**Background**

Survey and inspection crews need a folding four-rotor drone with a stabilised camera. It must also lift their own instruments. A specialist maker will sell it through dealers, who demonstrate, repair and support it, so damaged units must be replaceable at the bench. It is a premium product: performance comes before price, but costs must suit a small series.

**Goals**

- Carry a 5 kg payload, with 12 V, 1 A and CAN supplied to it.
- Hover for 0.9 hours without payload or camera.
- Weigh 6.9 kg ready to fly, with batteries and camera.
- Turn the camera 150° to each side, 40° in roll, and from 30° above level to straight down.
- Fold, change batteries and remove the landing gear without tools.
- Keep the rotors from starting until the operator arms them on the aircraft.

**Constraints**

- Volume: 150 a year.
- Diagonal rotor spacing: 850 mm.
- Folded, with propellers fitted, it goes into a case 480 × 480 × 530 mm inside.
- At least 250 mm between the payload mount and level ground.
- It uses the crews' 6S, 16,000 mAh packs: 22.2 V, 1.84 kg, at most 195 × 61 × 74 mm, with XT90-S plugs.
- With full payload it withstands a 2 g gust, and a 2 g landing shared by both sides of the landing gear.
- It works in drizzle and dust.
- The maker is a small machine shop with hand assembly. It has no carbon laminating and no autoclave, and moulding tools must pay back over a few hundred aircraft.

The designer's answer:

**Lift, energy and mass**

The 850 mm diagonal puts neighbouring rotors 601 mm apart. A 554 mm propeller leaves 47 mm between the tips, and I want all the disc area I can get, because a large slow disc needs less power.

For hover I assume a rotor merit of 0.65, a drive efficiency of 0.8 and 85% of the battery's energy. At 6.5 kg without the camera, two packs (710 Wh) then give about 57 minutes. One pack gives about 47 even after its own weight comes off, and a third breaks the mass target. So I take two, in series: 44.4 V needs about 90 A at full thrust, where a parallel pair would need twice that.

My mass estimate is frame 1.84, packs 3.68, arms and collars 1.46, rotors and blades 0.69, and moving camera parts 0.24: 7.9 kg. With payload that is 12.9 kg. Each rotor hovers at 32 N and sees 12.9 × 9.81 × 2 / 4 = 63 N in the gust.

Direct-drive outrunners avoid a gearbox. I expect 51 N at 5,500 rpm, so a loaded hover runs near 4,300 rpm. Induced flow is 7.3 m/s, and 32 × 7.3 / 0.65 = 360 W, or 0.8 N m. The motor is rated at 0.9 and peaks at 1.5. At 150 rpm/V its no-load speed is 6,660 rpm, which leaves room above 5,500. Two 688 bearings stand 9 mm apart; the upper takes the thrust, and a wave spring preloads the pair.

**Where the batteries go**

Packs inside the shell would bury the electronics. I hang them in a bay below, side by side: 123 mm across in 127 mm of room. Stacking them would drop the bay's underside from 279 to 205 mm above ground, and the camera ball reaches up to 212. They slide out at the rear, behind a door with a hook and two thumb screws.

**Folding without crossing the arms**

If the arms folded level along the sides, front and rear ones would overlap: their joints are 263 mm apart, and each rotor sits 239 mm out. I fold all four down instead, inside the landing gear's width. The hinge pin lies 9.5 mm below the arm's axis, so thrust presses the butt faces shut.

An over-centre lever is quicker, but it can snag and open. I use a union nut, M36 × 1.5, that draws the arm's flange against the root's nose. An O-ring drags on the tube so that the nut neither shakes loose nor drops. In the gust the joint sees 63 N × 239 mm = 15 N m:

- The 30 × 28 carbon tube takes 24 MPa.
- The collar takes 7 MPa at its thread relief if it carries everything.
- The 4 mm pin takes 23 MPa in double shear, if all the tension reaches it.

Power and signal leads run above the pin. Two loose turns in the tube pay out when the arm folds. Plugs at both ends let a dealer change a pod.

**Standing on a thin floor**

Each arm root sits between floor and deck, 30 mm apart, with two through bolts, and is bonded in a stub of the shell. Floor, deck and shell work as one box.

Two splayed legs carry the skids. In a 2 g landing each foot takes 127 N, 120 mm outboard of its socket, which is 15 N m. I put the socket between the bay's upper rail and ribs in the shell, 33 mm apart at their centres, so the floor bends only over short gaps. The rail's share, 400 N over 5.7 mm, gives about 75 MPa across a 46 mm width of 2 mm plate. Phenolic laminate has too little in hand there, so the floor is 7075. The deck, hatch and bay panels are laminate.

The payload bolts into the lower rails on 121 × 70 mm, behind the camera's sweep. Its centre is 25 mm aft of the rotors' centre, which costs the rear rotors about 1 N each.

**The camera**

The camera hangs at the nose on four silicone dampers. Three direct, hollow-shaft motors let the looms run through the axes, and hard stops protect them.

- Tilt: the 127 g ball, allowed 5 mm of imbalance at 2 g, needs 0.012 N m of the 0.03 rated.
- Roll: the 48 g arm assembly, about 30 mm off axis, needs 0.014 N m with no counterweight, or 0.028 at 2 g. The motor gives 0.03 rated and 0.06 peak. The camera's aluminium side cap reduces this.
- Pan: 0.24 kg within 20 mm of the axis, leaning 30°, needs 0.024 N m of 0.08.

**Making 150 a year**

The shell is one glass-filled nylon moulding. A printed PA12 shell would save the tool, but it is much less stiff, and this shell holds the arms. The tool will be most of its price. Stubs need slides, walls need draft, and thick blends must be kept small so they don't sink. Blades are moulded too, in two hands: 600 of each a year. On two rotors the pitch is reversed so that the torques cancel.

Round metal parts are turned, and pods, sockets and gimbal arms are milled. The aluminium pod also cools its drive board through gap pads. Plates are routed or laser-cut with plain outlines. The door, camera covers and antenna housing are printed nylon, which needs no tool. Carbon comes only as bought tube, bonded to aluminium ends. Rotor stators and magnet rings, gimbal motors, packs, flight controller, radio and camera module are bought.

Assembly starts in the shell: inserts, antenna, deck, then the arm roots through the stubs. The floor, built up with its bay, closes it from below. Legs, arms and pods follow. Controller and radio go in through the hatch, then the camera and balanced propellers go on, and the batteries go in last. A dealer can lift off a whole propeller or slide out a leg.

**Against the brief**

- Payload, 5 kg: not shown yet. In steady hover the rear rotors need 0.82 N m against 0.9 rated, too close on an assumed merit, so torque must be measured. Full thrust is only 1.6 times the loaded weight, and after 10 seconds the current limit leaves 1.3 times. Even that takes 0.8 × 1.3 = 1.04 N m from each motor, above its rating, so it needs a stronger motor or a time limit; climb, wind margin and the motors' heat need flight tests.
- Payload supply: missed by 1 W. The socket gives 12 V, 1 A and CAN. Payload, radio, gimbal and camera at full power add up to 31 W; the 2.5 A converter gives 30 W, so it must become a 3 A one (36 W), to be tested at full load. The payload has its own fuse; whether the radio, on the same rail, rides through a short also needs a test.
- Hover, 0.9 hours: missed. At about 7.6 kg without the camera the same sum gives 45 minutes; at 6.6 kg it would give 56, against 54 asked. That hangs on the efficiencies I assumed, so a hover test must confirm it.
- Mass, 6.9 kg: missed at about 7.9 kg. Aluminium, laminate and filled nylon are the price of having no carbon laminating. The missing kilogram is a quarter of frame, arms and rotors, and I see no cheap way to lose it. Will the buyer pay for a lighter airframe, or take 7.9 kg and 45 minutes?
- Camera travel: met. Stops are at 155° pan, 45° roll, 35° up and 95° down.
- No tools: met, with collars and thumb screws turned by hand. Nothing warns of a collar left loose, so it belongs on the preflight list. But a list gets skipped, and a loose arm can fold in flight once its rotor slows: a sensor at each collar must bar the start, yet never cut a running rotor. Its place, beside a collar that turns and slides, has to be worked out.
- Arming: partly met. The button breaks the enable line to all four drives, still to be tested. But it latches, so if left in it enables them as the packs are plugged in: they must stay off until it is pressed afresh, and that has to be designed.
- Volume and cost: the processes suit 150 a year; not costed. Quotes must show whether the shell and blade tools pay back over a few hundred aircraft.
- Bench repair: partly met. Pods, propellers and legs come off, but arm roots are bonded in the shell; how a dealer replaces one has to be worked out before release.
- Rotor spacing: met, 850 mm.
- Folded size: met, about 430 × 430 × 475 mm with the blades turned up beside the arms. Only friction holds them there, so four hook-and-loop ties must be added, one for each arm and its blades.
- Height under the payload mount: met, 277 mm below the screw heads.
- Packs: met, 123 mm across in 127 and 74 high in 74.5. Full thrust uses the whole 90 A rating of the XT90 plugs, so the flight controller must be set to allow it for 10 seconds at a time, and then 60 A; that limit isn't in the model yet. A loaded hover takes about 41 A, so 60 A still lifts 1.3 times the loaded weight.
- Gust, 2 g: to be tested. The worked sections hold, at 24 MPa or less where even 6061-T6 yields near 240; arm roots, bonds and shell stubs need a proof load of 30 N m.
- Landing, 2 g: to be drop-tested. Touching down on one skid doubles the leg's load.
- Drizzle and dust: missed. Pod covers and hatch have seals, still to be tested, but the battery door has none. It needs one; how to squeeze it as the door lifts into place has to be worked out. The gap round the floor's edge is open too, and needs sealant.

**Next**

None of this is in the model that follows.

1. Fit the collar sensors, and keep the drives off until the arming button is pressed afresh; no release before that.
2. Seal the door and the floor's edge, and change the converter, also before release.
3. Get the buyer's answer on weight; the airframe's release waits for it.

design.py (build123d, millimetres) builds the pieces and their assembly, and ends with product, the parts list, where each made piece names the folder of its shop programs. Its other words: bodies: what moves as one, the first standing still; joins: how the copies of a body hold; joints: a tree, each at 0 in the pose drawn; stops: copies that meet at the end of a range; couples: gears, screws, belts and cables; cables: drawn only; order: each copy with the way it comes from, and how far; show: about six seconds of the product at work; carries: the load of its use; yearly: how many are made in a year; spec: the ratings, loads, sizes and flows of such a product; drives: what moves each axis; tools: tool points with their payload; balances: it walks, flies, swims or balances. Part 1 of 4:

FILE: design.py
"""Folding industrial quadcopter, 850 mm wheelbase, with a three-axis ball camera. The nose points to -y."""

import functools
import math

from build123d import *


def sin(angle):
    return math.sin(math.radians(angle))


def cos(angle):
    return math.cos(math.radians(angle))


def tan(angle):
    return math.tan(math.radians(angle))


def polar(radius, *angles):
    return [(radius * cos(a), radius * sin(a)) for a in angles]


def mirrored(*quarter):
    """A quarter's points, repeated anticlockwise in all four quarters."""
    half = [*quarter, *((-x, y) for x, y in reversed(quarter))]
    return [*half, *((-x, -y) for x, y in half)]


# Layout
WHEELBASE = 850
ROTOR_R = WHEELBASE / 2
ARM_Z = 390
ARM_ANGLES = (45, 135, 225, 315)
LEAD_IN = 0.4  # chamfer on bores and spigots
THICK, THIN = 2, 1.5

# Fasteners, to their standards. Screws in metal threads go in with thread locker, which is not drawn
PITCH = {2: 0.4, 2.5: 0.45, 3: 0.5, 4: 0.7}
CLEAR = {2: 2.2, 2.5: 2.7, 3: 3.4, 4: 4.5}
SINK = {2: 4.5, 3: 6.72}  # ISO 10642 heads
BUTTON = {2.5: (4.7, 1.4), 3: (5.7, 1.65), 4: (7.6, 2.2)}  # ISO 7380 heads
CAP = {2: (3.8, 2), 2.5: (4.5, 2.5), 3: (5.5, 3)}  # ISO 4762 heads
KEY = {2: 1.3, 2.5: 1.5, 3: 2, 4: 2.5}
THUMB_HEAD_D, THUMB_HEAD_H = 8, 3.5
SPACER_D = 6

SHELL_PLAN = mirrored((98, 34), (108, 60), (65, 134), (35, 120))
SHELL_BOTTOM, SHELL_TOP, SHELL_STOCK = -22, 41, -40  # walls and blends are drawn on past the rim, and cut off there
SHELL_WALL, DRAFT, BORE_DRAFT = 1.6, 1, 0.6
LOBE_R, RECESS_R, EAVES_R, HIP_R, CROWN_R = 16, 26, 9, 30, 7
FLARE_R = 8  # a fuller blend at the stubs would sink
ROOF_SLOPE, ROOF_RIM = 29, 3.5
HATCH_PLAN = mirrored((78, 45), (47, 96))
HATCH_CORNER_R, HATCH_PLAY = 5, 0.3
HATCH_SCREWS = [(55, 66), (0, 87.5), (-55, 66), (-69.5, 0), (-55, -66), (0, -87.5), (55, -66), (69.5, 0)]  # one at each side of the hatch
LEDGE_W, LEDGE_T, HATCH_LUG_D, HATCH_BOSS_D, HATCH_BOSS_H = 5, 1.6, 11, 6.5, 5.8
HATCH_INSERT_D, HATCH_INSERT_DEPTH, GUSSET_W, GUSSET_L = 3, 4.5, 1.2, 12  # a gusset ties each boss to the ledge
GASKET_T, GASKET_SQUEEZED = 1, 0.7
LEDGE_Z = SHELL_TOP - THIN - GASKET_SQUEEZED
STUB_D, STUB_END = 40, 163.5
STUB_BORE, STUB_L = 36.4, 47
FRAME_BOLT_R = (99, 112)
BOLT_BOSS_D, BOLT_INSERT_D, BOLT_INSERT_DEPTH, BOLT_CORE_D = 8, 4, 7.5, 3.6  # cored up to the roof
RIB_X, RIB_Y, RIB_T, RIB_ROOT_R = 91, (-26, 0, 26), 1, 0.8  # the floor bears on them over the legs
ARMING_Z, ARMING_D, ARMING_HOLE = 2, 12, 12.3  # button in the rear wall

# Floor and deck
FRAME_GAP = 30
FLOOR_Z = ARM_Z - FRAME_GAP / 2 - THICK
DECK_Z = ARM_Z + FRAME_GAP / 2
DECK_POSTS = mirrored((40, 40))
DECK_W, DECK_L, DECK_TAB_W, DECK_TAB_END, DECK_FILLET = 64, 136, 20, 118, 6
DECK_WINDOW_Y, DECK_WINDOW_W, DECK_WINDOW_L, RADIO_WINDOW_W = 48, 44, 22, 30
PLATE_CORNER_R = 3
FLOOR_WINDOWS, FLOOR_WINDOW_W = ((-91, -51), (-34, 34), (51, 82)), 96  # from y to y
GROMMET_X, GROMMET_Y, GROMMET_HOLE, GROMMET_BORE, GROMMET_D, GROMMET_LIP = 11, -100.5, 12, 8, 16, 1.8  # the bore passes a JST GH plug
FLOOR_GROMMETS = [(GROMMET_X, GROMMET_Y), (-GROMMET_X, GROMMET_Y)]

# Battery bay
BAY_W, BAY_FRONT, BAY_END, BAY_Z = 130, -111, 107, 279
BAY_H, BAY_L = FLOOR_Z - BAY_Z, BAY_END - BAY_FRONT
RAIL = 6  # square bar in the four corners
RAIL_X, RAIL_L = BAY_W / 2 - THIN - RAIL / 2, BAY_L - THIN
RAIL_Z = (BAY_Z + THIN + RAIL / 2, FLOOR_Z - RAIL / 2)
RAIL_SIDE_Y, RAIL_PLATE_Y, RAIL_TRAY_Y = (-95, -30, 30, 95), (-85, -45, 85), (-70, 70)
RAIL_END_DEPTH = 5.5
PAYLOAD_Y = (-10, 60)  # the payload mount: four M3 in the lower rails, on 121 x 70, behind the gimbal's sweep
PAYLOAD_SOCKET_AT, PAYLOAD_SOCKET_D, PAYLOAD_SOCKET_L = (-47, -103), 8, 9
TRAY_Z, TRAY_L, TRAY_BAR = BAY_Z + THIN + RAIL, 186, 9  # a ladder with a runner under each pack
DOOR_BACK, DOOR_TOP, DOOR_WALL = 129, 367.5, 1.6
DOOR_SCREW_Y, DOOR_TAB_W, DOOR_TAB_T, DOOR_RING_BORE, DOOR_RING_SEAT = 102, 10, 3, 2.5, 0.8  # an O-ring keeps each screw in its tab, and brakes it
WIRE_INSERT_D, WIRE_INSERT_L = 3.65, 4.5  # M3 x 1.5 d, DIN 8140
DOOR_PLAY, DOOR_TONGUE, DOOR_TONGUE_T, DOOR_LEAD = 0.3, 8, 2.6, 1.6
HOOK_Y, HOOK_W, HOOK_T, HOOK_ROOT, DOOR_LIFT = 112.5, 20, 3, 6, 8  # the door goes on low, and its hook is lifted into the floor
PACK_L, PACK_W, PACK_H, PACK_X, PACK_FRONT = 195, 61, 74, 31, -100  # 6S 16000 mAh
MAT_T = 2
PACK_Z = TRAY_Z + THICK + MAT_T
PACK_REAR, PACK_TOP = PACK_FRONT + PACK_L, PACK_Z + PACK_H
PACK_BOOT_W, PACK_BOOT_L, PACK_BOOT_H, PACK_BOOT_Z = 24, 20, 12, 6
PACK_TAB_W, PACK_TAB_T, PACK_TAB_H, PACK_TAB_Z = 20, 4, 30, 38  # a loop of webbing to draw it by
STRAP_W, STRAP_T, STRAP_BAR, STRAP_LAP = 20, 1.5, 8, 62
TOP_PAD_X, TOP_PAD_W, TOP_PAD_L, TOP_PAD_T = 52.5, 8, 180, 8  # they keep the packs off the upper rails
STOP_PAD_W, STOP_PAD_T, STOP_PAD_Z = 24, 10, 305
DOOR_PAD_Y = PACK_REAR + 2 * STRAP_T + STOP_PAD_T - 0.5
XT90_W, XT90_T, XT90_PITCH, XT90_SCREWS, XT90_Y = 23, 11, 11, 31, 107  # XT90 panel socket
XT90_CUP_H, XT90_MOUTH, XT90_PLUG_H = 9, 7, 16

# Arm fold; x is along the arm, from the butt faces. The collar is a union nut: it screws on the root, and its lip draws the plug's flange against the root's nose
FOLD_R = 186
TUBE_D, TUBE_BORE, TUBE_L = 30, 28, 172  # roll-wrapped carbon tube 30 x 28
GLUE_GAP = 0.2  # on the diameter
ROOT_D, ROOT_BORE, ROOT_L, ROOT_FLAT_END = 31, 28, 93, 128 - FOLD_R
ROOT_SHOULDER = STUB_END - FOLD_R
ROOT_LAND_L = 8  # bonded in the stub
NOSE_D, NOSE_BORE, NOSE_L = 34, 18, 14.5
LOCK_THREAD, LOCK_PITCH, LOCK_THREAD_END = 36, 1.5, ROOT_SHOULDER - 1.5  # M36 x 1.5
PIN_D, PIN_L, PIN_X, PIN_Z, PIN_HOLE = 4, 24, -5.5, -9.5, 3.98  # ISO 2338 dowel, m6
PIN_SPOT_D, PIN_SPOT_Y, EYE_D = 6, 12.2, 4.05  # the eye's play lets the butt faces seat
FORK_W, FORK_L, FORK_CORNER_R, EAR_R, TONGUE_R = 12, 13.5, 3.1, 6, 4.5
FOLD_WASHER_T, FOLD_WASHER_SQUEEZED = 1, 0.85  # beside the tongue; their 0.8 N m of friction keeps a folded arm folded
TONGUE_W = FORK_W - 2 * FOLD_WASHER_SQUEEZED
FLANGE_T, PLUG_L, PLUG_BORE, PLUG_FLOOR, PLUG_WAY_Z = 4, 30, 25.5, 3.5, 3
PLUG_WAY_D, BUSH_BORE, BUSH_FLANGE_D, BUSH_FLANGE_T = 15, 12, 18, 1.5  # the harness's way and its rubber bush, which passes an XT30 plug
COLLAR_D, COLLAR_FROM, COLLAR_TO = 40, ROOT_SHOULDER + 0.5, 8.5
COLLAR_PLAY, COLLAR_THREAD_X, COLLAR_RELIEF_W, COLLAR_LIP_BORE, COLLAR_TRAVEL = 0.06, -14, 2.5, 30.4, 27
BRAKE_X = 6.7  # an O-ring in the lip drags on the tube, so that the collar neither shakes loose nor drops when it is undone

# Pod; x is along the arm from the rotor's axis, heights are from the arm's axis
POD_D, POD_BOTTOM, POD_SHOULDER, POD_TOP = 71, -12, 5, 9
POD_BORE, POD_ROOF_D, POD_ROOF, POD_SEAT = 68, 61, 7, 8.5
POD_CORNER_R, POD_POST_D, POD_POST_R, POD_RIB_R, POD_LIP_W = 3.1, 5, 28.3, 21, 3.2
POD_POST_ANGLES = (45, 135, 225, 315)
POD_HOLE_D, PHASE_R, PHASE_D, PHASE_ANGLES = 12, 22, 4, (-90, 0, 90)
COVER_T = 1
COVER_LIP_H, COVER_LIP_BORE, SEAL_BORE, SEAL_CORD, SEAL_GROOVE_W, SEAL_Z = 3, 64.4, 66, 1, 1.3, 1.45
SEAL_LEAD, SEAL_LEAD_ANGLE = 0.8, 20  # the mouth is tapered for the O-ring, to ISO 3601-2
COVER_TAP_DEPTH, COVER_WASHER_D, COVER_WASHER_T = 6.5, 6, 0.5  # nylon washers seal the screws
CLAMP_D, CLAMP_MOUTH, CLAMP_BORE = 34, -83.5, TUBE_D + 0.1
INSERT_FLANGE_L, INSERT_L, INSERT_BORE = 7, 22, 21  # a bonded insert backs the tube under the clamp
CLAMP_FLOOR = FOLD_R + FLANGE_T + TUBE_L + INSERT_FLANGE_L - ROTOR_R
CLOCK_X = CLAMP_FLOOR - INSERT_FLANGE_L / 2  # a screw into the insert sets the rotor upright, and keeps the pod on
NECK_L = -CLAMP_FLOOR - POD_BORE / 2
CLAMP_TAPER, LUG_TAPER = -56, -66
NECK_W, NECK_X, NECK_FILLET = 23, -44, 5.2
NECK_WAY_D, NECK_WAY_Z, NECK_BUSH_BORE = 12, -3, 9.6
INLET_D, INLET_L, INLET_DEPTH, INLET_Z, SIGNAL_INLET_Z = 20, 12, 9, -4.6, 1.1  # the neck bush's head, which carries the pod's two sockets
GH_W, GH_L = 8.2, 5  # JST GH socket, four ways
LUG_W, LUG_BOTTOM = 12, -23
SLIT_W, SLIT_SAW_D, SLIT_SAW_X, SLIT_SAW_Z = 2, 32, -70.5, -29  # where the saw's centre stops
PINCH_X, PINCH_Z, PINCH_SPOT_D = (-78.5, -69.5), -19.3, 6.2

# Rotor motor: 24 slots, 28 poles
BEARING_BORE, BEARING_D, BEARING_W, BEARING_RACE, BEARING_LAND, BEARING_BALL = 8, 16, 5, 10.6, 13.3, 2.4  # 688, sealed on both sides
BEARING_GAP, BEARING_SLIDE, BEARING_TIGHT = 9, 0.02, 0.015  # the inner rings are clamped with their spacer; the lower outer ring slides, the upper is tight (N7)
PRELOAD_GAP = 1.8  # under it a wave spring gives 32 N, the same way as the thrust
BEARING_Z = (POD_SEAT + PRELOAD_GAP, POD_SEAT + PRELOAD_GAP + BEARING_W + BEARING_GAP)
MOUNT_D, MOUNT_T, MOUNT_SHOULDER_D, MOUNT_LIP, MOUNT_LIP_BORE = 34, 4.5, 22, 1, 14
MOUNT_SCREWS = polar(13, 0, 90, 180, 270)  # four M3 on a 26 circle
STATOR_D, STATOR_BORE, STATOR_H, STATOR_Z, SLOTS = 58, 20, 12, 16.5, 24
TOOTH_W, YOKE_D, COIL_W, COIL_END = 2.6, 39, 4.9, 2.4
RING_D, RING_IRON, RING_BORE, RING_H, POLES, MAGNET_W = 64, 1.6, 58.6, 14, 28, 5.4
RING_Z = STATOR_Z - (RING_H - STATOR_H) / 2
BELL_D, BELL_BOTTOM, BELL_TOP, BELL_BOSS_D, BELL_BOSS_TOP = 66, 10, 35, 36, 37.5
BELL_ROOF = 33
VENTS, VENT_R, VENT_W, VENT_ARC = 6, 24.5, 9, 28
SHAFT_COLLAR_D, SHAFT_CAP_T, SHAFT_TAP_DEPTH, PRESS = 10.4, 2.5, 7, 0.03
SHAFT_END = BEARING_Z[0] + 0.2  # short of the ring's face, so that the cap clamps the rings
POST_D = 6

PROP_R, PIVOT_R = 277, 30
HUB_L, HUB_W, HUB_T, HUB_SCREW_R = 76, 18, 3, 14  # the hub's screws are captive between its plates
BLADE_ROOT_T, BLADE_ROOT_W, BLADE_ROOT_L = 4.5, 17, 14
BLADE_PIN_D, BLADE_PIN_HEAD_D, BLADE_PIN_HEAD_T, BLADE_WASHER_D, BLADE_WASHER_T, BLADE_WASHER_BORE = 6, 8, 1.2, 11, 1, 6.4
WAVE_D, WAVE_W, WAVE_T, WAVES, WAVE_GAP = 15.6, 2, 0.25, 3, 1.2  # the wave spring that brakes the folding blade: 1.6 free, 26 N in that gap
BLADE_Z = BELL_BOSS_TOP + HUB_T + BLADE_WASHER_T + BLADE_ROOT_T / 2
BLADE_WASHER_Z = (BELL_BOSS_TOP + HUB_T, BLADE_Z + BLADE_ROOT_T / 2)
HUB_TOP_Z = BLADE_WASHER_Z[1] + WAVE_GAP
BLADE_EDGE_T, BLADE_CAMBER = 0.8, 0.05
BLADE_ROWS = (  # radius; y of the straight edge and of the swept one; height of the chord's middle; pitch angle; thickness
    (35, 5, -5, 0, 0, 2.6),
    (48, 11.5, -12, -1, 2, 3.2),
    (60, 16, -24, -3, 3, 3.2),
    (72, 15.5, -36.5, -4.5, 3.5, 3.2),
    (85, 14.5, -40, -5, 4, 3.1),
    (100, 13, -35, -5, 5, 3),
    (115, 12, -29.5, -4.8, 6, 2.9),
    (130, 11, -24, -4.6, 7, 2.8),
    (150, 10, -18.5, -4.3, 8, 2.6),
    (170, 9, -14.5, -4, 9, 2.4),
    (190, 8.5, -12, -3.8, 9.5, 2.2),
    (210, 8, -11, -3.5, 9.5, 2),
    (230, 7.5, -10.5, -3.3, 9.5, 1.9),
    (245, 7.1, -10.5, -3.1, 9.5, 1.7),
    (260, 6.8, -10.5, -3, 9.5, 1.6),
    (PROP_R, 6.5, -10.5, -2.8, 9, 1.5),
)
PROP_ANGLES = (93, 83, 90, 92)  # from each arm

# Drive board
BOARD_T = 1.6
DRIVE_BOARD_D, DRIVE_BOARD_TOP, DRIVE_NOTCH_D = 60, 4.5, 6.6
DRIVE_SCREWS = polar(POD_RIB_R, *POD_POST_ANGLES)
FET_L, FET_W, FET_H, FET_SIDE = 6, 5, 1, 6.5  # SuperSO8
HEAT_PAD_L, HEAT_PAD_W, HEAT_PAD_T, HEAT_PAD_HOLE = 20, 8, 2, 3.2  # the hole grips and seals the phase lead
DRIVE_INLET_X, DRIVE_INLET_Y, DRIVE_SIGNAL_X, DRIVE_WIRE_HOLE = -18, 4, -25, 3

# Power board and avionics
POWER_W, POWER_L, POWER_LIFT = 70, 100, 5
POWER_Z = FLOOR_Z + THICK + POWER_LIFT
POWER_SCREWS = mirrored((30.5, 45.5))
XT30_Y, XT30_W, XT30_T, XT30_L, XT30_PITCH, XT30_PLUG_L, XT30_MOUTH = 14, 10, 5, 12, 5, 10, 5
XT30_PIN_X, XT30_PIN_HOLE = POWER_W / 2 - XT30_L + 1.5, 1.9
PACK_PADS, PACK_WIRE_HOLE = [(x, 43) for x in (-22, -10, 10, 22)], 4.4
SIGNAL_Y, SOCKET_H = 27, 4.2  # JST GH sockets at the edges
CONTROLLER_L, CONTROLLER_W, CONTROLLER_H, CONTROLLER_PAD_T, CONTROLLER_PORTS = 54, 39, 16, 3, 14
RADIO_L, RADIO_W, RADIO_H, RADIO_Y = 50, 30, 13, -46
RADIO_SCREWS, RADIO_SEAT = mirrored((21, 11)), 8
RADIO_NUT_HOLE, RADIO_NUT_D, RADIO_NUT_T = 3.7, 5.5, 1.5  # M2 broaching nut
AERIAL_L, AERIAL_W, AERIAL_T, AERIAL_AT = 25, 12, 1, (41, -102)  # one inside the nose, one on the bay's floor, both far from the satellite receiver

# Legs; z is along the leg from the floor's underside
LEG_SPLAY, TRACK = 18.5, 396
LEG_D, LEG_BORE, LEG_TUBE_L = 20, 18, 335  # roll-wrapped carbon tube 20 x 18
SKID_D, SKID_BORE, SKID_L = 16, 14, 370  # two roll-wrapped carbon tubes 16 x 14 on a core
SKID_CORE_L, SKID_CORE_WEB, SKID_SPIGOT_L, SKID_SPIGOT_BORE = 24, 14, 30, 11
SKID_TUBE_L = (SKID_L - SKID_CORE_L) / 2
SKID_CAP_D, SKID_CAP_L, SKID_CAP_END = 30, 24, 6
SKID_CAP_NECK_D, SKID_CAP_NOSE_D, SKID_CAP_STEP, SKID_CAP_GROOVE, TREAD_PITCH = 23, 26, 4, 2, 6.5
SKID_Z = SKID_CAP_D / 2
LEG_L = (FLOOR_Z - SKID_Z) / cos(LEG_SPLAY)
LEG_X = TRACK / 2 - LEG_L * sin(LEG_SPLAY)
SLEEVE_D, SLEEVE_L, SLEEVE_PLAY, LEG_LOCK_Z = 24, 56, 0.1, -25
LEG_KEY_Z, LEG_SLOT_W, LEG_SLOT_DEPTH = -14, PIN_D + 0.1, 6.5  # a dowel across the socket takes the leg's torque
LEG_FLANGE_W, LEG_FLANGE_L, LEG_FLANGE_T, LEG_FLANGE_R, LEG_FLANGE_HOLE = 24.4, 46, 10, 5, 16
LEG_SCREWS = mirrored((5.5, 17.5))
BACKING_W, BACKING_L = 24, 46
HEAD_PLUG_L, HEAD_PLUG_BORE, LEG_SPIGOT_L, LEG_SPIGOT_BORE = 20, 12, 22, 15
FOOT_SHOULDER = LEG_L - LEG_FLANGE_T - HEAD_PLUG_L - LEG_TUBE_L
FOOT_BOTTOM, FOOT_WEB, FOOT_BORE = 3.5, 18, 14

# Antenna; the mast stands square on the roof
MAST_Y, MAST_D, MAST_L = 110, 16, 33
MAST_PAD_D, MAST_PAD_H, MAST_PAD_T, MAST_NUT_SEAT_D = 20, 0.8, 2, 17  # foot and nut bear on flat seats
MAST_Z = ARM_Z + SHELL_TOP + MAST_PAD_H - (MAST_Y - HATCH_PLAN[1][1] - ROOF_RIM) * tan(ROOF_SLOPE)
MAST_THREAD, MAST_PITCH, MAST_THREAD_L, MAST_BORE, MAST_SPIGOT_D, MAST_SPIGOT_L = 12, 0.75, 6.5, 8, 11, 6  # M12 x 0.75; the bore passes the receiver's plug
MAST_FLAT = 5.2  # keys the mast in the roof
MAST_FOOT_D, MAST_FOOT_T = 19, 1.2
PUCK_D, PUCK_Y, PUCK_Z, PUCK_SEAM, PUCK_H = 77, 133.5, 460, 6, 15
PUCK_CROWN_D, PUCK_BEVEL_H = 63, 3.5
PUCK_WALL, PUCK_LIP = 1.4, 2
RECEIVER_D, RECEIVER_H, RECEIVER_Z = 62, 8, 4.5

# Gimbal
PAN_Y, BALL_Y, BALL_Z = -81, -97, 178
MOUNT_SQUARE, MOUNT_LIFT = 45, 10  # four M3
GIMBAL_POSTS = mirrored((MOUNT_SQUARE / 2, MOUNT_SQUARE / 2))
DAMPER_R, DAMPER_GAP, DAMPER_D, DAMPER_NECK, DAMPER_LIP_D, DAMPER_LIP_T = 26, 11, 14, 6, 9.5, 1.5
DAMPERS = polar(DAMPER_R, 0, 90, 180, 270)
DAMPER_EAR_R, UPPER_WINDOW, LOWER_PLATE_D, PAN_LEAD_Y = 7.5, 36, 46, 12
UPPER_PLATE_Z = BAY_Z - MOUNT_LIFT - THICK
LOWER_PLATE_Z = UPPER_PLATE_Z - DAMPER_GAP - THICK
GIMBAL_BOX, GIMBAL_BOX_H, BOX_HOLES = 33, 7, mirrored((14, 14))
BOX_SCREWS, PAN_STOP_AT = BOX_HOLES[0::2], BOX_HOLES[3]  # the head of a third screw is the pan's stop
PAN_MOTOR, AXIS_MOTOR = dict(d=35, h=15), dict(d=25, h=12)
MOTOR_BORE, MOTOR_SCREW_R = 6, 8.5  # hollow shafts; four M2 in each face
MOTOR_SCREWS = polar(MOTOR_SCREW_R, 0, 90, 180, 270)
PAN_Z = LOWER_PLATE_Z - PAN_MOTOR["h"]
PAN_STOP, ROLL_STOP, TILT_STOPS = 155, 45, (-35, 95)  # hard stops, 5 degrees past the working ranges
PAN_CUP_D, PAN_CUP_BORE, PAN_CUP_ABOVE, PAN_LUG_H = 42, 38.4, 12.5, 2
CAN_D, CAN_BORE, CAN_RIM = 29, 26.5, 2.5
BULKHEAD, END_CAP_T, END_CAP_LIP, COVER_PLAY = 2, 2, 1.2, 0.2
ROLL_Y, ROLL_HUB_T, TILT_X = -42, 8.5, -34.5  # the rotors' faces
BAND_W, BAND_T, BAND_BEND_R, BAND_EDGE_R, BAND_END = 12, 7, 14, 1, 11.5  # both arms are bands, screwed straight to the motors
LOOM_WAY, LOOM_WAY_DEPTH, LOOM_POCKET_L, LOOM_POCKET_DEPTH, STRIP_T = 4, 4.4, 4, 7.5, 0.8  # the looms lie in a groove in the band's side, under a strip
BAND_BEHIND = AXIS_MOTOR["h"] + BAND_T / 2
YAW_PATH = ((0, -BAND_T / 2), (27, -BAND_T / 2), (ROLL_Y - PAN_Y + BAND_BEHIND, -34), (ROLL_Y - PAN_Y + BAND_BEHIND, BALL_Z - PAN_Z))  # from one motor's axis to the next
ROLL_PATH = ((0, -BAND_T / 2), (-24, -BAND_T / 2), (TILT_X - BAND_BEHIND, -29), (TILT_X - BAND_BEHIND, BALL_Y - ROLL_Y))
PAN_CUP_BELOW, CAN_L = BAND_T + COVER_PLAY, AXIS_MOTOR["h"] + BAND_T + COVER_PLAY
BALL_D, SNOUT_D, SNOUT_L = 68, 42, 34
BALL_WALL, BALL_BOSS_D, BALL_BOSS_T, SIDE_CAP_X, SIDE_CAP_SPIGOT_D, SIDE_CAP_SPIGOT_L = 1.8, 22, 3, 28, 31, 2.5
SIDE_CAP_SEAT = SIDE_CAP_X - 1  # its rim is a land, sunk in the ball
CAMERA_PAD_D, CAMERA_PAD_SQUEEZED = 18, 1.5
BEZEL_SEAM, WINDOW_D = 29, 35
BEZEL_BORE, WINDOW_T, SNOUT_BORE = 31, 1.5, 38.4
CAMERA_W, CAMERA_BACK, CAMERA_FRONT, LENS_D, LENS_FRONT, CAMERA_SCREW_X, CAMERA_BOSS_T = 28, 20, -10, 26, -30, 8, 3

# Half sections of the turned pieces: (diameter, place along the axis), then a chamfer or, if negative, a radius
PILOT_D, SPIGOT_D = NOSE_D - COLLAR_PLAY, TUBE_BORE - GLUE_GAP
ROOT_OUTSIDE = [(ROOT_D, -ROOT_L, LEAD_IN), (ROOT_D, ROOT_SHOULDER - ROOT_LAND_L), (LOCK_THREAD, ROOT_SHOULDER - ROOT_LAND_L, 1), (LOCK_THREAD, -NOSE_L - 1), (PILOT_D, -NOSE_L), (PILOT_D, 0, 1)]
ROOT_INSIDE = [(NOSE_BORE, 0, 1), (NOSE_BORE, -NOSE_L - 0.5), (ROOT_BORE, -NOSE_L - 2.5), (ROOT_BORE, -ROOT_L, LEAD_IN)]
PLUG_OUTSIDE = [(PILOT_D, 0, LEAD_IN), (PILOT_D, FLANGE_T, 0.3), (SPIGOT_D, FLANGE_T), (SPIGOT_D, FLANGE_T + PLUG_L, LEAD_IN)]
PLUG_INSIDE = [(PLUG_BORE, FLANGE_T + PLUG_L, 0.3), (PLUG_BORE, PLUG_FLOOR), (0, PLUG_FLOOR), (0, 0)]
COLLAR_RELIEF_D, COLLAR_SLEEVE_X = LOCK_THREAD + 0.2, COLLAR_THREAD_X + COLLAR_RELIEF_W
COLLAR_OUTSIDE = [(COLLAR_D, COLLAR_FROM, LEAD_IN), (COLLAR_D, COLLAR_TO, -1.2)]
COLLAR_SLEEVE = [(COLLAR_LIP_BORE, COLLAR_TO), (COLLAR_LIP_BORE, FLANGE_T), (NOSE_D, FLANGE_T), (NOSE_D, COLLAR_SLEEVE_X)]
COLLAR_NUT = [(COLLAR_RELIEF_D, COLLAR_SLEEVE_X), (COLLAR_RELIEF_D, COLLAR_THREAD_X), (LOCK_THREAD, COLLAR_THREAD_X), (LOCK_THREAD, COLLAR_FROM)]
INSERT_END = -INSERT_FLANGE_L - INSERT_L
INSERT_OUTSIDE = [(SPIGOT_D, INSERT_END, LEAD_IN), (SPIGOT_D, -INSERT_FLANGE_L), (CLAMP_BORE - 0.05, -INSERT_FLANGE_L), (CLAMP_BORE - 0.05, 0, LEAD_IN)]
INSERT_INSIDE = [(INSERT_BORE, 0), (INSERT_BORE, -INSERT_FLANGE_L + 0.5), (PLUG_BORE, -INSERT_FLANGE_L - 1), (PLUG_BORE, INSERT_END, 0.3)]
COVER_LIP_D, SEAL_ROOT_D = POD_BORE - 0.1, POD_BORE - 1.6 * SEAL_CORD
COVER_OUTSIDE = [(0, -COVER_T), (POD_D, -COVER_T, LEAD_IN), (POD_D, 0), (COVER_LIP_D, 0), (COVER_LIP_D, COVER_LIP_H, 0.3)]
COVER_INSIDE = [(COVER_LIP_BORE, COVER_LIP_H), (COVER_LIP_BORE, 0), (0, 0)]
MOUNT_H = BEARING_Z[1] + BEARING_W + MOUNT_LIP - POD_SEAT
MOUNT_OUTSIDE = [(MOUNT_D - 0.05, 0, 0.2), (MOUNT_D - 0.05, MOUNT_T, LEAD_IN), (MOUNT_SHOULDER_D, MOUNT_T), (MOUNT_SHOULDER_D, STATOR_Z - POD_SEAT), (STATOR_BORE - 0.05, STATOR_Z - POD_SEAT), (STATOR_BORE - 0.05, MOUNT_H, LEAD_IN)]
MOUNT_INSIDE = [(MOUNT_LIP_BORE, MOUNT_H), (MOUNT_LIP_BORE, MOUNT_H - MOUNT_LIP), (BEARING_D - BEARING_TIGHT, MOUNT_H - MOUNT_LIP), (BEARING_D - BEARING_TIGHT, BEARING_Z[1] - POD_SEAT),
                (BEARING_D + BEARING_SLIDE, BEARING_Z[1] - POD_SEAT - 1), (BEARING_D + BEARING_SLIDE, 0, LEAD_IN)]
SPACER_OUTSIDE = [(SHAFT_COLLAR_D, 0), (SHAFT_COLLAR_D, BEARING_GAP)]
SPACER_BORE = BEARING_BORE + 0.1
SPACER_INSIDE = [(SPACER_BORE, BEARING_GAP), (SPACER_BORE, 0)]
BELL_OUTSIDE = [(BELL_D, BELL_BOTTOM), (BELL_D, BELL_TOP, -1.5), (BELL_BOSS_D, BELL_TOP), (BELL_BOSS_D, BELL_BOSS_TOP, 1)]
BELL_INSIDE = [(BEARING_BORE - PRESS, BELL_BOSS_TOP), (BEARING_BORE - PRESS, BELL_ROOF, LEAD_IN), (RING_D - RING_IRON, BELL_ROOF, -0.5), (RING_D - RING_IRON, RING_Z + RING_H), (RING_D + 0.05, RING_Z + RING_H), (RING_D + 0.05, BELL_BOTTOM, 0.3)]
SHAFT_SHOULDER = BEARING_Z[1] + BEARING_W
SHAFT_OUTSIDE = [(0, SHAFT_END), (BEARING_BORE, SHAFT_END, LEAD_IN), (BEARING_BORE, SHAFT_SHOULDER), (SHAFT_COLLAR_D, SHAFT_SHOULDER), (SHAFT_COLLAR_D, BELL_ROOF), (BEARING_BORE, BELL_ROOF),
                 (BEARING_BORE, BELL_BOSS_TOP - 0.1, LEAD_IN), (POST_D - 0.04, BELL_BOSS_TOP - 0.1), (POST_D - 0.04, HUB_TOP_Z, 0.3), (0, HUB_TOP_Z)]
SHAFT_CAP_OUTSIDE = [(SHAFT_COLLAR_D, 0), (SHAFT_COLLAR_D, SHAFT_CAP_T, LEAD_IN)]
SHAFT_CAP_INSIDE = [(SINK[3], SHAFT_CAP_T), (CLEAR[3], SHAFT_CAP_T - (SINK[3] - CLEAR[3]) / 2), (CLEAR[3], 0)]
BLADE_PIN_L = HUB_TOP_Z - BELL_BOSS_TOP
BLADE_PIN_OUTSIDE = [(BLADE_PIN_HEAD_D, -BLADE_PIN_HEAD_T), (BLADE_PIN_HEAD_D, 0), (BLADE_PIN_D, 0), (BLADE_PIN_D, BLADE_PIN_L, 0.3)]
BLADE_PIN_INSIDE = [(3, BLADE_PIN_L), (3, -BLADE_PIN_HEAD_T)]
LEG_SPIGOT_D, HEAD_PLUG_STEP = LEG_BORE - GLUE_GAP, -2
HEAD_PLUG_OUTSIDE = [(LEG_SPIGOT_D, -LEG_SPIGOT_L, LEAD_IN), (LEG_SPIGOT_D, 0), (LEG_D, 0), (LEG_D, HEAD_PLUG_L, 1)]
HEAD_PLUG_INSIDE = [(HEAD_PLUG_BORE, HEAD_PLUG_L), (HEAD_PLUG_BORE, HEAD_PLUG_STEP), (LEG_SPIGOT_BORE, HEAD_PLUG_STEP), (LEG_SPIGOT_BORE, -LEG_SPIGOT_L)]
SKID_SPIGOT_D, SKID_CORE_END = SKID_BORE - GLUE_GAP, SKID_CORE_L / 2 + SKID_SPIGOT_L
SKID_CORE_HALF = [(SKID_D, SKID_CORE_L / 2), (SKID_SPIGOT_D, SKID_CORE_L / 2), (SKID_SPIGOT_D, SKID_CORE_END, LEAD_IN), (SKID_SPIGOT_BORE, SKID_CORE_END), (SKID_SPIGOT_BORE, SKID_CORE_WEB / 2), (0, SKID_CORE_WEB / 2)]
SKID_CORE_SECTION = [*[(d, -y, *edge) for d, y, *edge in reversed(SKID_CORE_HALF)], *SKID_CORE_HALF]
FOOT_TOP = FOOT_SHOULDER + LEG_SPIGOT_L
FOOT_OUTSIDE = [(LEG_D, FOOT_BOTTOM), (LEG_D, FOOT_SHOULDER), (LEG_SPIGOT_D, FOOT_SHOULDER), (LEG_SPIGOT_D, FOOT_TOP, LEAD_IN)]
FOOT_INSIDE = [(FOOT_BORE, FOOT_TOP), (FOOT_BORE, FOOT_WEB), (4, FOOT_WEB), (4, FOOT_BOTTOM)]
MAST_RELIEF_D, MAST_RELIEF_W = MAST_THREAD - 1.1, 1.6
MAST_OUTSIDE = [(MAST_THREAD, -MAST_THREAD_L, 0.5), (MAST_THREAD, -MAST_RELIEF_W), (MAST_RELIEF_D, -MAST_RELIEF_W), (MAST_RELIEF_D, 0), (MAST_FOOT_D, 0), (MAST_FOOT_D, MAST_FOOT_T),
                (MAST_D, MAST_FOOT_T), (MAST_D, MAST_L), (MAST_SPIGOT_D, MAST_L), (MAST_SPIGOT_D, MAST_L + MAST_SPIGOT_L, LEAD_IN)]
MAST_INSIDE = [(MAST_BORE, MAST_L + MAST_SPIGOT_L), (MAST_BORE, -MAST_THREAD_L)]
BRAKE_GROOVE_D, SIDE_CAP_END = TUBE_D + 1.6 * SEAL_CORD, CAMERA_W / 2 + CAMERA_PAD_SQUEEZED
SIDE_CAP_D = 2 * math.sqrt((BALL_D / 2) ** 2 - SIDE_CAP_X ** 2)

UP = (Align.CENTER, Align.CENTER, Align.MIN)
DOWN = (Align.CENTER, Align.CENTER, Align.MAX)
ALONG_X = Plane(origin=(0, 0, 0), x_dir=(0, 1, 0), z_dir=(0, 0, -1))


def corner(sketch, x, y):
    return sketch.vertices().sort_by_distance((x, y, 0))[0]


def half_section(points, plane=Plane.XZ):
    """The sketch that a turned piece is revolved from."""
    with BuildSketch(plane) as section:
        Polygon(*[(p[0] / 2, p[1]) for p in points], align=None)
        for d, z, size in (p for p in points if len(p) == 3):
            if size > 0:
                chamfer(corner(section, d / 2, z), size)
            else:
                fillet(corner(section, d / 2, z), -size)
    return section.sketch


def grown(points, by):
    """The corners of an anticlockwise outline whose sides have moved out."""
    out = []
    for a, b, c in zip([points[-1], *points], points, [*points[1:], points[0]]):
        n, m = (Vector(q[1] - p[1], p[0] - q[0]).normalized() for p, q in ((a, b), (b, c)))
        p = Vector(*b) + (n + m) * (by / (1 + n.dot(m)))
        out.append((p.X, p.Y))
    return out


def outline(points, by, radius, z=0):
    with BuildSketch(Plane.XY.offset(z)) as plan:
        Polygon(*grown(points, by), align=None)
        fillet(plan.vertices(), radius)
    return plan.sketch


def shell_plan(by, z=0):
    """Four round lobes, with a recess between each two."""
    corners = grown(SHELL_PLAN, by)
    with BuildSketch(Plane.XY.offset(z)) as plan:
        Polygon(*corners, align=None)
        for places, radius in ((corners[1::4] + corners[2::4], LOBE_R + by), (corners[0::4] + corners[3::4], RECESS_R - by)):
            fillet([corner(plan, x, y) for x, y in places], radius)
    return plan.sketch


def shell_form(inset):
    """Drafted walls under a hipped roof, with corners, hips and eaves rounded; an inset gives the inner face."""
    top = SHELL_TOP - inset / cos(ROOF_SLOPE)
    with BuildPart() as roof:
        for drop in (SHELL_TOP - SHELL_STOCK + 1, 0):
            with BuildSketch(Plane.XY.offset(top - drop)):
                Polygon(*grown(HATCH_PLAN, ROOF_RIM + drop / tan(ROOF_SLOPE)), align=None)
        loft(ruled=True)
        fillet(roof.edges().filter_by(Plane.XY, reverse=True), HIP_R - inset)
    with BuildPart() as form:
        extrude(shell_plan(-SHELL_STOCK * tan(DRAFT) - inset, SHELL_STOCK), amount=SHELL_TOP - SHELL_STOCK + 1, taper=DRAFT)
        add(roof.part, mode=Mode.INTERSECT)
        walls = form.faces().filter_by(lambda f: abs(f.normal_at().Z) < 0.1).edges()
        fillet(walls.filter_by(lambda e: e.bounding_box().min.Z > 0), EAVES_R - inset)
    return form.part


SHELL_AXES = Rot(0, 0, -ARM_ANGLES[0])  # the piece lies as in its mould, with its stubs along x and y
STUB_ENDS = [Rot(0, 0, a) * Pos(STUB_END, 0, 0) * Rot(0, 90, 0) for a in ARM_ANGLES]
FRAME_BOLTS = [p for a in ARM_ANGLES for r in FRAME_BOLT_R for p in polar(r, a)]
HATCH_LUGS = [Location(Plane((x, y, 0), x_dir=(b[1] - a[1], a[0] - b[0], 0))) for (x, y), a, b in zip(HATCH_SCREWS, HATCH_PLAN, [*HATCH_PLAN[1:], HATCH_PLAN[0]])]  # x points at the hatch's edge
ON_ROOF = Pos(0, MAST_Y, MAST_Z - ARM_Z) * Rot(-ROOF_SLOPE, 0, 0)
ON_REAR_WALL = Pos(0, SHELL_PLAN[3][1] - ARMING_Z * tan(DRAFT), ARMING_Z) * Rot(DRAFT - 90, 0, 0)


def hatchway(ledge, z=0):
    """The opening inside a ledge of that width, which runs out into a broad lug round each screw."""
    with BuildSketch(Plane.XY.offset(z)) as opening:
        Polygon(*grown(HATCH_PLAN, -ledge), align=None)
        with Locations(*HATCH_LUGS):
            Circle(HATCH_LUG_D / 2, mode=Mode.SUBTRACT)
            Rectangle(HATCH_LUG_D, HATCH_LUG_D, align=(Align.MIN, Align.CENTER), mode=Mode.SUBTRACT)
        fillet([v for v in opening.vertices() if min(math.dist((v.X, v.Y), p) for p in HATCH_SCREWS) > HATCH_LUG_D / 2 + 0.1], PLATE_CORNER_R)
    return opening.sketch


@functools.cache
def shell_skin():
    """The outside: the four stubs blend into the lobes, and the hatch lies in a recess."""
    with BuildPart() as skin:
        add(shell_form(0))
        fillet(skin.faces().sort_by(Axis.Z)[-1].edges(), CROWN_R)
        with Locations(*STUB_ENDS):
            Cone(STUB_D / 2 + STUB_L * tan(BORE_DRAFT), STUB_D / 2, STUB_L, align=DOWN)
        fillet(skin.edges(Select.NEW), FLARE_R)
        split(bisect_by=Plane.XY.offset(SHELL_BOTTOM), keep=Keep.TOP)
        with BuildSketch(Plane(ON_ROOF)):
            Circle(MAST_PAD_D / 2)
        extrude(amount=3 * MAST_PAD_T, dir=(0, 0, -1))
        extrude(outline(HATCH_PLAN, HATCH_PLAY, HATCH_CORNER_R, LEDGE_Z), amount=2 * THICK, dir=(0, 0, 1), mode=Mode.SUBTRACT)
        with Locations(*[(x, y, SHELL_TOP - THIN) for x, y in HATCH_SCREWS]):
            Cylinder(HATCH_BOSS_D / 2, GASKET_SQUEEZED, align=DOWN)
            Cylinder(HATCH_INSERT_D / 2, HATCH_INSERT_DEPTH, align=DOWN, mode=Mode.SUBTRACT)
    return skin.part


@functools.cache
def shell_room():
    """The inside, up through the hatchway, round its bosses and ribs."""
    floor_top, under = -FRAME_GAP / 2, LEDGE_Z - LEDGE_T
    foot = SHELL_TOP - THIN - HATCH_BOSS_H
    with BuildPart() as boss:
        Cone(BOLT_BOSS_D / 2, BOLT_BOSS_D / 2 + SHELL_TOP * tan(BORE_DRAFT), SHELL_TOP, align=UP)
        Cone(BOLT_CORE_D / 2, BOLT_CORE_D / 2 - SHELL_TOP * tan(BORE_DRAFT), SHELL_TOP, align=UP, mode=Mode.SUBTRACT)
        Cylinder(BOLT_INSERT_D / 2, BOLT_INSERT_DEPTH, align=UP, mode=Mode.SUBTRACT)
    with BuildPart() as room:
        add(shell_form(SHELL_WALL))
        split(bisect_by=Plane.XY.offset(under), keep=Keep.BOTTOM)
        extrude(hatchway(LEDGE_W, under), amount=LEDGE_T, dir=(0, 0, 1))
        with BuildSketch(Plane(ON_ROOF).offset(-MAST_PAD_T)):
            Circle(MAST_NUT_SEAT_D / 2)
        extrude(amount=4 * MAST_PAD_T, dir=(0, 0, -1))
        with Locations(*[(x, y, FRAME_GAP / 2 + THICK) for x, y in FRAME_BOLTS]):
            add(boss.part, mode=Mode.SUBTRACT)
        with BuildSketch(Plane.XY.offset(floor_top)):
            with Locations(*[(s * SHELL_PLAN[0][0], y) for s in (1, -1) for y in RIB_Y]):
                Rectangle(2 * (SHELL_PLAN[0][0] - RIB_X), RIB_T)
        extrude(amount=SHELL_TOP - floor_top, taper=-BORE_DRAFT, mode=Mode.SUBTRACT)
        fillet(room.edges(Select.NEW).filter_by(lambda e: e.length > 2 * RIB_T), RIB_ROOT_R)
        with Locations(*[(x, y, under) for x, y in HATCH_SCREWS]):
            Cone(HATCH_BOSS_D / 2 - (under - foot) * tan(DRAFT), HATCH_BOSS_D / 2, under - foot, align=DOWN, mode=Mode.SUBTRACT)
        for lug in HATCH_LUGS:
            with BuildSketch(Plane(Pos(0, 0, under) * lug * Rot(90, 0, 0))):
                Polygon((HATCH_INSERT_D / 2, 0), (HATCH_INSERT_D / 2, foot - under), (GUSSET_L, 0), align=None)
            extrude(amount=GUSSET_W / 2, both=True, mode=Mode.SUBTRACT)
    return room.part


def stub_bore():
    """It runs in from the stub's end, on z = 0."""
    with BuildPart() as bore:
        Cone(STUB_BORE / 2 - STUB_L * tan(BORE_DRAFT), STUB_BORE / 2, STUB_L, align=DOWN)
    return bore.part


def mast_hole():
    with BuildPart() as hole:
        with BuildSketch(Plane(ON_ROOF)):
            Circle(MAST_THREAD / 2 + 0.15)
            split(bisect_by=Plane.YZ.offset(MAST_FLAT + 0.1), keep=Keep.BOTTOM)
        extrude(amount=-MAST_PAD_T)
    return hole.part


def make_shell():
    with BuildPart() as shell:
        with Locations(SHELL_AXES):
            add(shell_skin())
            add([shell_room(), mast_hole()], mode=Mode.SUBTRACT)
            with Locations(*STUB_ENDS):
                add(stub_bore(), mode=Mode.SUBTRACT)
            with Locations(ON_REAR_WALL):
                Cylinder(ARMING_HOLE / 2, 3 * SHELL_WALL, mode=Mode.SUBTRACT)
    return shell.part


def make_hatch():
    with BuildPart() as hatch:
        extrude(outline(HATCH_PLAN, 0, HATCH_CORNER_R), amount=THIN, dir=(0, 0, 1))
        with Locations(*[(x, y, THIN) for x, y in HATCH_SCREWS]):
            CounterSinkHole(CLEAR[2] / 2, SINK[2] / 2, counter_sink_angle=90)
    return hatch.part


def make_hatch_gasket():
    with BuildPart() as gasket:
        extrude(outline(HATCH_PLAN, 0, HATCH_CORNER_R), amount=GASKET_T, dir=(0, 0, 1))
        extrude(hatchway(LEDGE_W - 1), amount=GASKET_T, dir=(0, 0, 1), mode=Mode.SUBTRACT)
        with Locations(*HATCH_SCREWS):
            Hole(HATCH_BOSS_D / 2 + 0.1)
    return gasket.part


LEG_BOLTS = [(s * (LEG_X + x), y) for s in (1, -1) for x, y in LEG_SCREWS]
LOWER_RAIL_BOLTS = [(s * RAIL_X, y) for s in (1, -1) for y in RAIL_PLATE_Y]
UPPER_RAIL_BOLTS = [(s * RAIL_X, y) for s in (1, -1) for y in (RAIL_PLATE_Y[0], PAYLOAD_Y[0], RAIL_PLATE_Y[2])]
XT90_BOLTS = [(s * PACK_X + t * XT90_SCREWS / 2, XT90_Y) for s in (1, -1) for t in (1, -1)]
FLOOR_HOLES = [*FRAME_BOLTS, *DECK_POSTS, *POWER_SCREWS, *LEG_BOLTS, *UPPER_RAIL_BOLTS, *XT90_BOLTS]
STRAP_BAR_Y = FLOOR_WINDOWS[2][1] + STRAP_BAR / 2


def make_floor():
    with BuildPart() as floor:
        extrude(shell_plan(-SHELL_WALL - HATCH_PLAY), amount=THICK, dir=(0, 0, 1))
        with BuildSketch():
            for front, rear in FLOOR_WINDOWS:
                with Locations((0, (front + rear) / 2)):
                    RectangleRounded(FLOOR_WINDOW_W, rear - front, 2 * PLATE_CORNER_R)
            with Locations((PACK_X, XT90_Y), (-PACK_X, XT90_Y)):
                RectangleRounded(XT90_W + 0.4, XT90_T + 0.4, 1.6)
            with Locations(*FLOOR_GROMMETS):
                Circle(GROMMET_HOLE / 2)
            with Locations((0, STRAP_BAR_Y + STRAP_BAR / 2 + STRAP_T)):
                RectangleRounded(STRAP_W + 2, 2 * STRAP_T, 1)
            with Locations((0, HOOK_Y)):
                RectangleRounded(HOOK_W + 2, HOOK_T + 2 * DOOR_PLAY, 1)
        extrude(amount=THICK, mode=Mode.SUBTRACT)
        with Locations(*FLOOR_HOLES):
            Hole(CLEAR[3] / 2)
    return floor.part


RADIO_BOLTS = [(x, RADIO_Y + y) for x, y in RADIO_SCREWS]


def make_deck():
    with BuildPart() as deck:
        with BuildSketch() as plan:
            Rectangle(DECK_W, DECK_L)
            for a in ARM_ANGLES[:2]:
                Rectangle(2 * DECK_TAB_END, DECK_TAB_W, rotation=a)
            fillet(plan.vertices(), DECK_FILLET)
            with Locations((0, DECK_WINDOW_Y)):
                RectangleRounded(DECK_WINDOW_W, DECK_WINDOW_L, 2 * PLATE_CORNER_R, mode=Mode.SUBTRACT)
            with Locations((0, RADIO_Y)):  # air for the radio's underside
                RectangleRounded(RADIO_WINDOW_W, DECK_WINDOW_L, 2 * PLATE_CORNER_R, mode=Mode.SUBTRACT)
        extrude(amount=THICK)
        with Locations(*FRAME_BOLTS, *DECK_POSTS):
            Hole(CLEAR[3] / 2)
        with Locations(*RADIO_BOLTS):
            Hole(RADIO_NUT_HOLE / 2)
    return deck.part


def make_rail():
    """Along y, as it lies in the bay."""
    with BuildPart() as rail:
        with Locations((0, BAY_END - RAIL_L / 2, 0)):
            Box(RAIL, RAIL_L, RAIL)
        with Locations(*[(0, y, 0) for y in (*RAIL_PLATE_Y, *PAYLOAD_Y)]):
            Hole(3 / 2)
        with Locations((0, DOOR_SCREW_Y, 0)):
            Hole(WIRE_INSERT_D / 2)
        with Locations(*[(0, y, 0) for y in RAIL_TRAY_Y], *[Pos(0, y, 0) * Rot(0, 90, 0) for y in RAIL_SIDE_Y]):
            Hole(2 / 2)
        with Locations(Pos(0, BAY_END - RAIL_L, 0) * Rot(90, 0, 0)):
            Cylinder(2 / 2, RAIL_END_DEPTH, align=DOWN, mode=Mode.SUBTRACT)
            Cylinder((2 - PITCH[2]) / 2, RAIL_END_DEPTH + 1.5, align=DOWN, mode=Mode.SUBTRACT)
    return rail.part


BAY_MID_Z = (RAIL_Z[0] + RAIL_Z[1]) / 2
SIDE_HOLES = [(y, z - BAY_MID_Z) for y in RAIL_SIDE_Y for z in RAIL_Z]
FRONT_HOLES = [(s * RAIL_X, z - BAY_MID_Z) for s in (1, -1) for z in RAIL_Z]
TRAY_HOLES = [(s * RAIL_X, y) for s in (1, -1) for y in RAIL_TRAY_Y]
DOOR_SCREWS = [(s * RAIL_X, DOOR_SCREW_Y) for s in (1, -1)]
BAY_FLOOR_HOLES = [*LOWER_RAIL_BOLTS, *DOOR_SCREWS, *[(s * RAIL_X, y) for s in (1, -1) for y in PAYLOAD_Y], *[(x, PAN_Y + y) for x, y in GIMBAL_POSTS]]

def make_bay_side():
    """Flat, outer face up; x is the aircraft's y. The other side is the same, turned end over end about x."""
    with BuildPart() as side:
        with Locations((BAY_END - RAIL_L / 2, 0, 0)):
            Box(RAIL_L, BAY_H - THIN, THIN, align=UP)
        with Locations(*[(x, y, THIN) for x, y in SIDE_HOLES]):
            CounterSinkHole(CLEAR[2] / 2, SINK[2] / 2, counter_sink_angle=90)
    return side.part


def make_bay_front():
    with BuildPart() as front:
        Box(BAY_W, BAY_H - THIN, THIN, align=UP)
        with Locations(*[(x, y, THIN) for x, y in FRONT_HOLES]):
            CounterSinkHole(CLEAR[2] / 2, SINK[2] / 2, counter_sink_angle=90)
    return front.part


def make_bay_floor():
    with BuildPart() as floor:
        with Locations((0, BAY_END - BAY_L / 2, 0)):
            Box(BAY_W, BAY_L, THIN, align=UP)
        with Locations(*BAY_FLOOR_HOLES):
            Hole(CLEAR[3] / 2)
        with Locations(FLOOR_GROMMETS[0]):
            Hole(GROMMET_HOLE / 2)
        with Locations(PAYLOAD_SOCKET_AT):
            Hole(PAYLOAD_SOCKET_D / 2 + 0.1)
    return floor.part


def tray_plan():
    wide, long = BAY_W - 2 * THIN - 0.4, (TRAY_L - 4 * TRAY_BAR) / 3
    outer = RAIL_X - RAIL / 2 - 1 - PACK_X - TRAY_BAR / 2
    with BuildSketch() as plan:
        RectangleRounded(wide, TRAY_L, PLATE_CORNER_R)
        with GridLocations(0, long + TRAY_BAR, 1, 3):
            RectangleRounded(2 * PACK_X - TRAY_BAR, long, PLATE_CORNER_R, mode=Mode.SUBTRACT)
        with GridLocations(2 * PACK_X + TRAY_BAR + outer, long + TRAY_BAR, 2, 3):
            RectangleRounded(outer, long, PLATE_CORNER_R, mode=Mode.SUBTRACT)
    return plan.sketch


def make_tray():
    with BuildPart() as tray:
        extrude(tray_plan(), amount=THICK)
        with Locations(*[(x, y, THICK) for x, y in TRAY_HOLES]):
            CounterSinkHole(CLEAR[2] / 2, SINK[2] / 2, counter_sink_angle=90)
    return tray.part


def make_pack_mat():
    with BuildPart() as mat:
        extrude(tray_plan(), amount=MAT_T)
        with Locations((0, TRAY_L / 2, 0)):  # room for the strap
            Box(STRAP_W + 2, 3 * TRAY_BAR, MAT_T, align=UP, mode=Mode.SUBTRACT)
    return mat.part


def make_top_pad():
    with BuildPart() as pad:
        with BuildSketch():
            RectangleRounded(TOP_PAD_W, TOP_PAD_L, PLATE_CORNER_R)
        extrude(amount=TOP_PAD_T)
    return pad.part


def make_door():
    """The bay's rear cap; its origin is the middle of the bay's lower rear edge."""
    depth, high, inner = DOOR_BACK - BAY_END, DOOR_TOP - BAY_Z, BAY_W / 2 - THIN - DOOR_PLAY
    seat, lip, hook = DOOR_PAD_Y - BAY_END, SHELL_PLAN[3][1] - SHELL_WALL - BAY_END, HOOK_Y - HOOK_T / 2 - BAY_END
    low, top, tip = THIN + RAIL + DOOR_PLAY + DOOR_LIFT, BAY_H - RAIL - DOOR_PLAY, high + DOOR_LIFT
    screws = [(x, y - BAY_END) for x, y in DOOR_SCREWS]
    with BuildPart() as tongues:  # between the rails, with a lead-in all round
        with BuildSketch(Plane.XY.offset(low)):
            Polygon((inner - DOOR_LEAD, -DOOR_TONGUE), (inner, -DOOR_TONGUE / 2), (inner, DOOR_PLAY), (BAY_W / 2 - 1, DOOR_PLAY), (BAY_W / 2 - 1, 4), (inner - DOOR_TONGUE_T, 4), (inner - DOOR_TONGUE_T, -DOOR_TONGUE), align=None)
            mirror(about=Plane.YZ)
        extrude(amount=top - low, dir=(0, 0, 1))
        with BuildSketch(Plane.YZ):
            Polygon((-DOOR_TONGUE, low + DOOR_LEAD), (-DOOR_TONGUE / 2, low), (depth, low), (depth, top), (-DOOR_TONGUE / 2, top), (-DOOR_TONGUE, top - DOOR_LEAD), align=None)
        extrude(amount=BAY_W / 2, both=True, mode=Mode.INTERSECT)
    with BuildPart() as door:
        Box(BAY_W, depth, high, align=(Align.CENTER, Align.MIN, Align.MIN))
        with Locations((0, 0, DOOR_WALL)):
            Box(BAY_W - 2 * DOOR_WALL, depth - DOOR_WALL, high - 2 * DOOR_WALL, align=(Align.CENTER, Align.MIN, Align.MIN), mode=Mode.SUBTRACT)
            Box(BAY_W - 2 * DOOR_WALL, lip, high, align=(Align.CENTER, Align.MIN, Align.MIN), mode=Mode.SUBTRACT)
        add(tongues.part)
        with BuildSketch(Plane.YZ):  # the hook
            Polygon((hook, high - HOOK_ROOT), (lip + 1, high - HOOK_ROOT), (lip + 1, high), (hook + HOOK_T, high), (hook + HOOK_T, tip - 1), (hook + HOOK_T - 1, tip), (hook + 1, tip), (hook, tip - 1), align=None)
        extrude(amount=HOOK_W / 2, both=True)
        with BuildSketch(Plane.XY.offset(-DOOR_TAB_T)):
            with Locations(*[(x, y + DOOR_TAB_W / 2) for x, y in screws]):
                SlotCenterToCenter(DOOR_TAB_W, DOOR_TAB_W - 0.4, rotation=90)
        extrude(amount=DOOR_TAB_T)
        with Locations(*screws):
            Cylinder(CLEAR[3] / 2, DOOR_TAB_T, align=DOWN, mode=Mode.SUBTRACT)
            Cylinder(3 / 2 + 1.2 * SEAL_CORD, DOOR_RING_SEAT, align=DOWN, mode=Mode.SUBTRACT)
        with Locations(Pos(0, seat, STOP_PAD_Z - BAY_Z) * Rot(-90, 0, 0)):  # post behind the packs
            Box(STOP_PAD_W, STOP_PAD_W, depth - seat - 1, align=UP)
            with Locations((0, 0, THICK)):
                Box(STOP_PAD_W - 2 * DOOR_WALL, STOP_PAD_W, depth - seat - THICK - DOOR_WALL, align=UP, mode=Mode.SUBTRACT)
        with Locations((0, depth, 0)):  # a rib carries the post and the hook
            Box(DOOR_WALL, depth - lip, high, align=(Align.CENTER, Align.MAX, Align.MIN))
    return door.part


def make_stop_pad():
    with BuildPart() as pad:
        with BuildSketch():
            RectangleRounded(STOP_PAD_W, STOP_PAD_W, PLATE_CORNER_R)
        extrude(amount=STOP_PAD_T)
    return pad.part


def make_arm_root():
    with BuildPart() as root:
        revolve(half_section(ROOT_OUTSIDE + ROOT_INSIDE, ALONG_X), Axis.X)
        with Locations(*[(ROOT_FLAT_END, 0, s * (FRAME_GAP + ROOT_D) / 2) for s in (1, -1)]):
            Box(ROOT_L, ROOT_D, ROOT_D, align=(Align.MAX, Align.CENTER, Align.CENTER), mode=Mode.SUBTRACT)
        with Locations(*[(r - FOLD_R, 0, 0) for r in FRAME_BOLT_R]):
            Hole((SPACER_D + 0.1) / 2)
        with BuildSketch(Plane.XZ) as swing:  # the ears end where the folded plug lands
            Polygon((0, 0), (0, PIN_Z + PIN_X), (-NOSE_L + 0.5, PIN_Z + PIN_X), (-NOSE_L + 0.5, -NOSE_D), (EAR_R, -NOSE_D), (EAR_R, 0), align=None)
            fillet(corner(swing, 0, PIN_Z + PIN_X), EAR_R)
        extrude(amount=NOSE_D, both=True, mode=Mode.SUBTRACT)
        with BuildSketch():
            RectangleRounded(2 * FORK_L, FORK_W, FORK_CORNER_R)
        extrude(amount=-NOSE_D, mode=Mode.SUBTRACT)
        with Locations(Pos(PIN_X, PIN_SPOT_Y, PIN_Z) * Rot(-90, 0, 0)):
            Cylinder(PIN_SPOT_D / 2, NOSE_D, align=UP, mode=Mode.SUBTRACT)
            Hole(PIN_HOLE / 2)
    return root.part


def make_arm_plug():
    with BuildPart() as plug:
        revolve(half_section(PLUG_OUTSIDE + PLUG_INSIDE, ALONG_X), Axis.X)
        with BuildSketch(Plane.XZ):
            with Locations((PIN_X / 2, PIN_Z)):
                Rectangle(-PIN_X, 2 * TONGUE_R)
            with Locations((PIN_X, PIN_Z)):
                Circle(TONGUE_R)
                Circle(EYE_D / 2, mode=Mode.SUBTRACT)
        extrude(amount=TONGUE_W / 2, both=True)
        with Locations(Pos(0, 0, PLUG_WAY_Z) * Rot(0, 90, 0)):
            Cylinder(PLUG_WAY_D / 2, PLUG_FLOOR, align=UP, mode=Mode.SUBTRACT)
    return plug.part


def make_lock_collar():
    with BuildPart() as collar:
        revolve(half_section(COLLAR_OUTSIDE + COLLAR_SLEEVE + COLLAR_NUT), Axis.Z)
        with Locations((0, 0, BRAKE_X)):
            Cylinder(BRAKE_GROOVE_D / 2, SEAL_GROOVE_W, mode=Mode.SUBTRACT)
    return collar.part


def make_tube_insert():
    """Its origin is on the clamp's floor. It is bonded in one jig with the arm plug, its thread parallel to the plug's eye."""
    with BuildPart() as insert:
        revolve(half_section(INSERT_OUTSIDE + INSERT_INSIDE, ALONG_X), Axis.X)
        with Locations(Pos(CLOCK_X - CLAMP_FLOOR, 0, 0) * Rot(-90, 0, 0)):
            Cylinder(3 / 2, TUBE_D, align=UP, mode=Mode.SUBTRACT)
    return insert.part
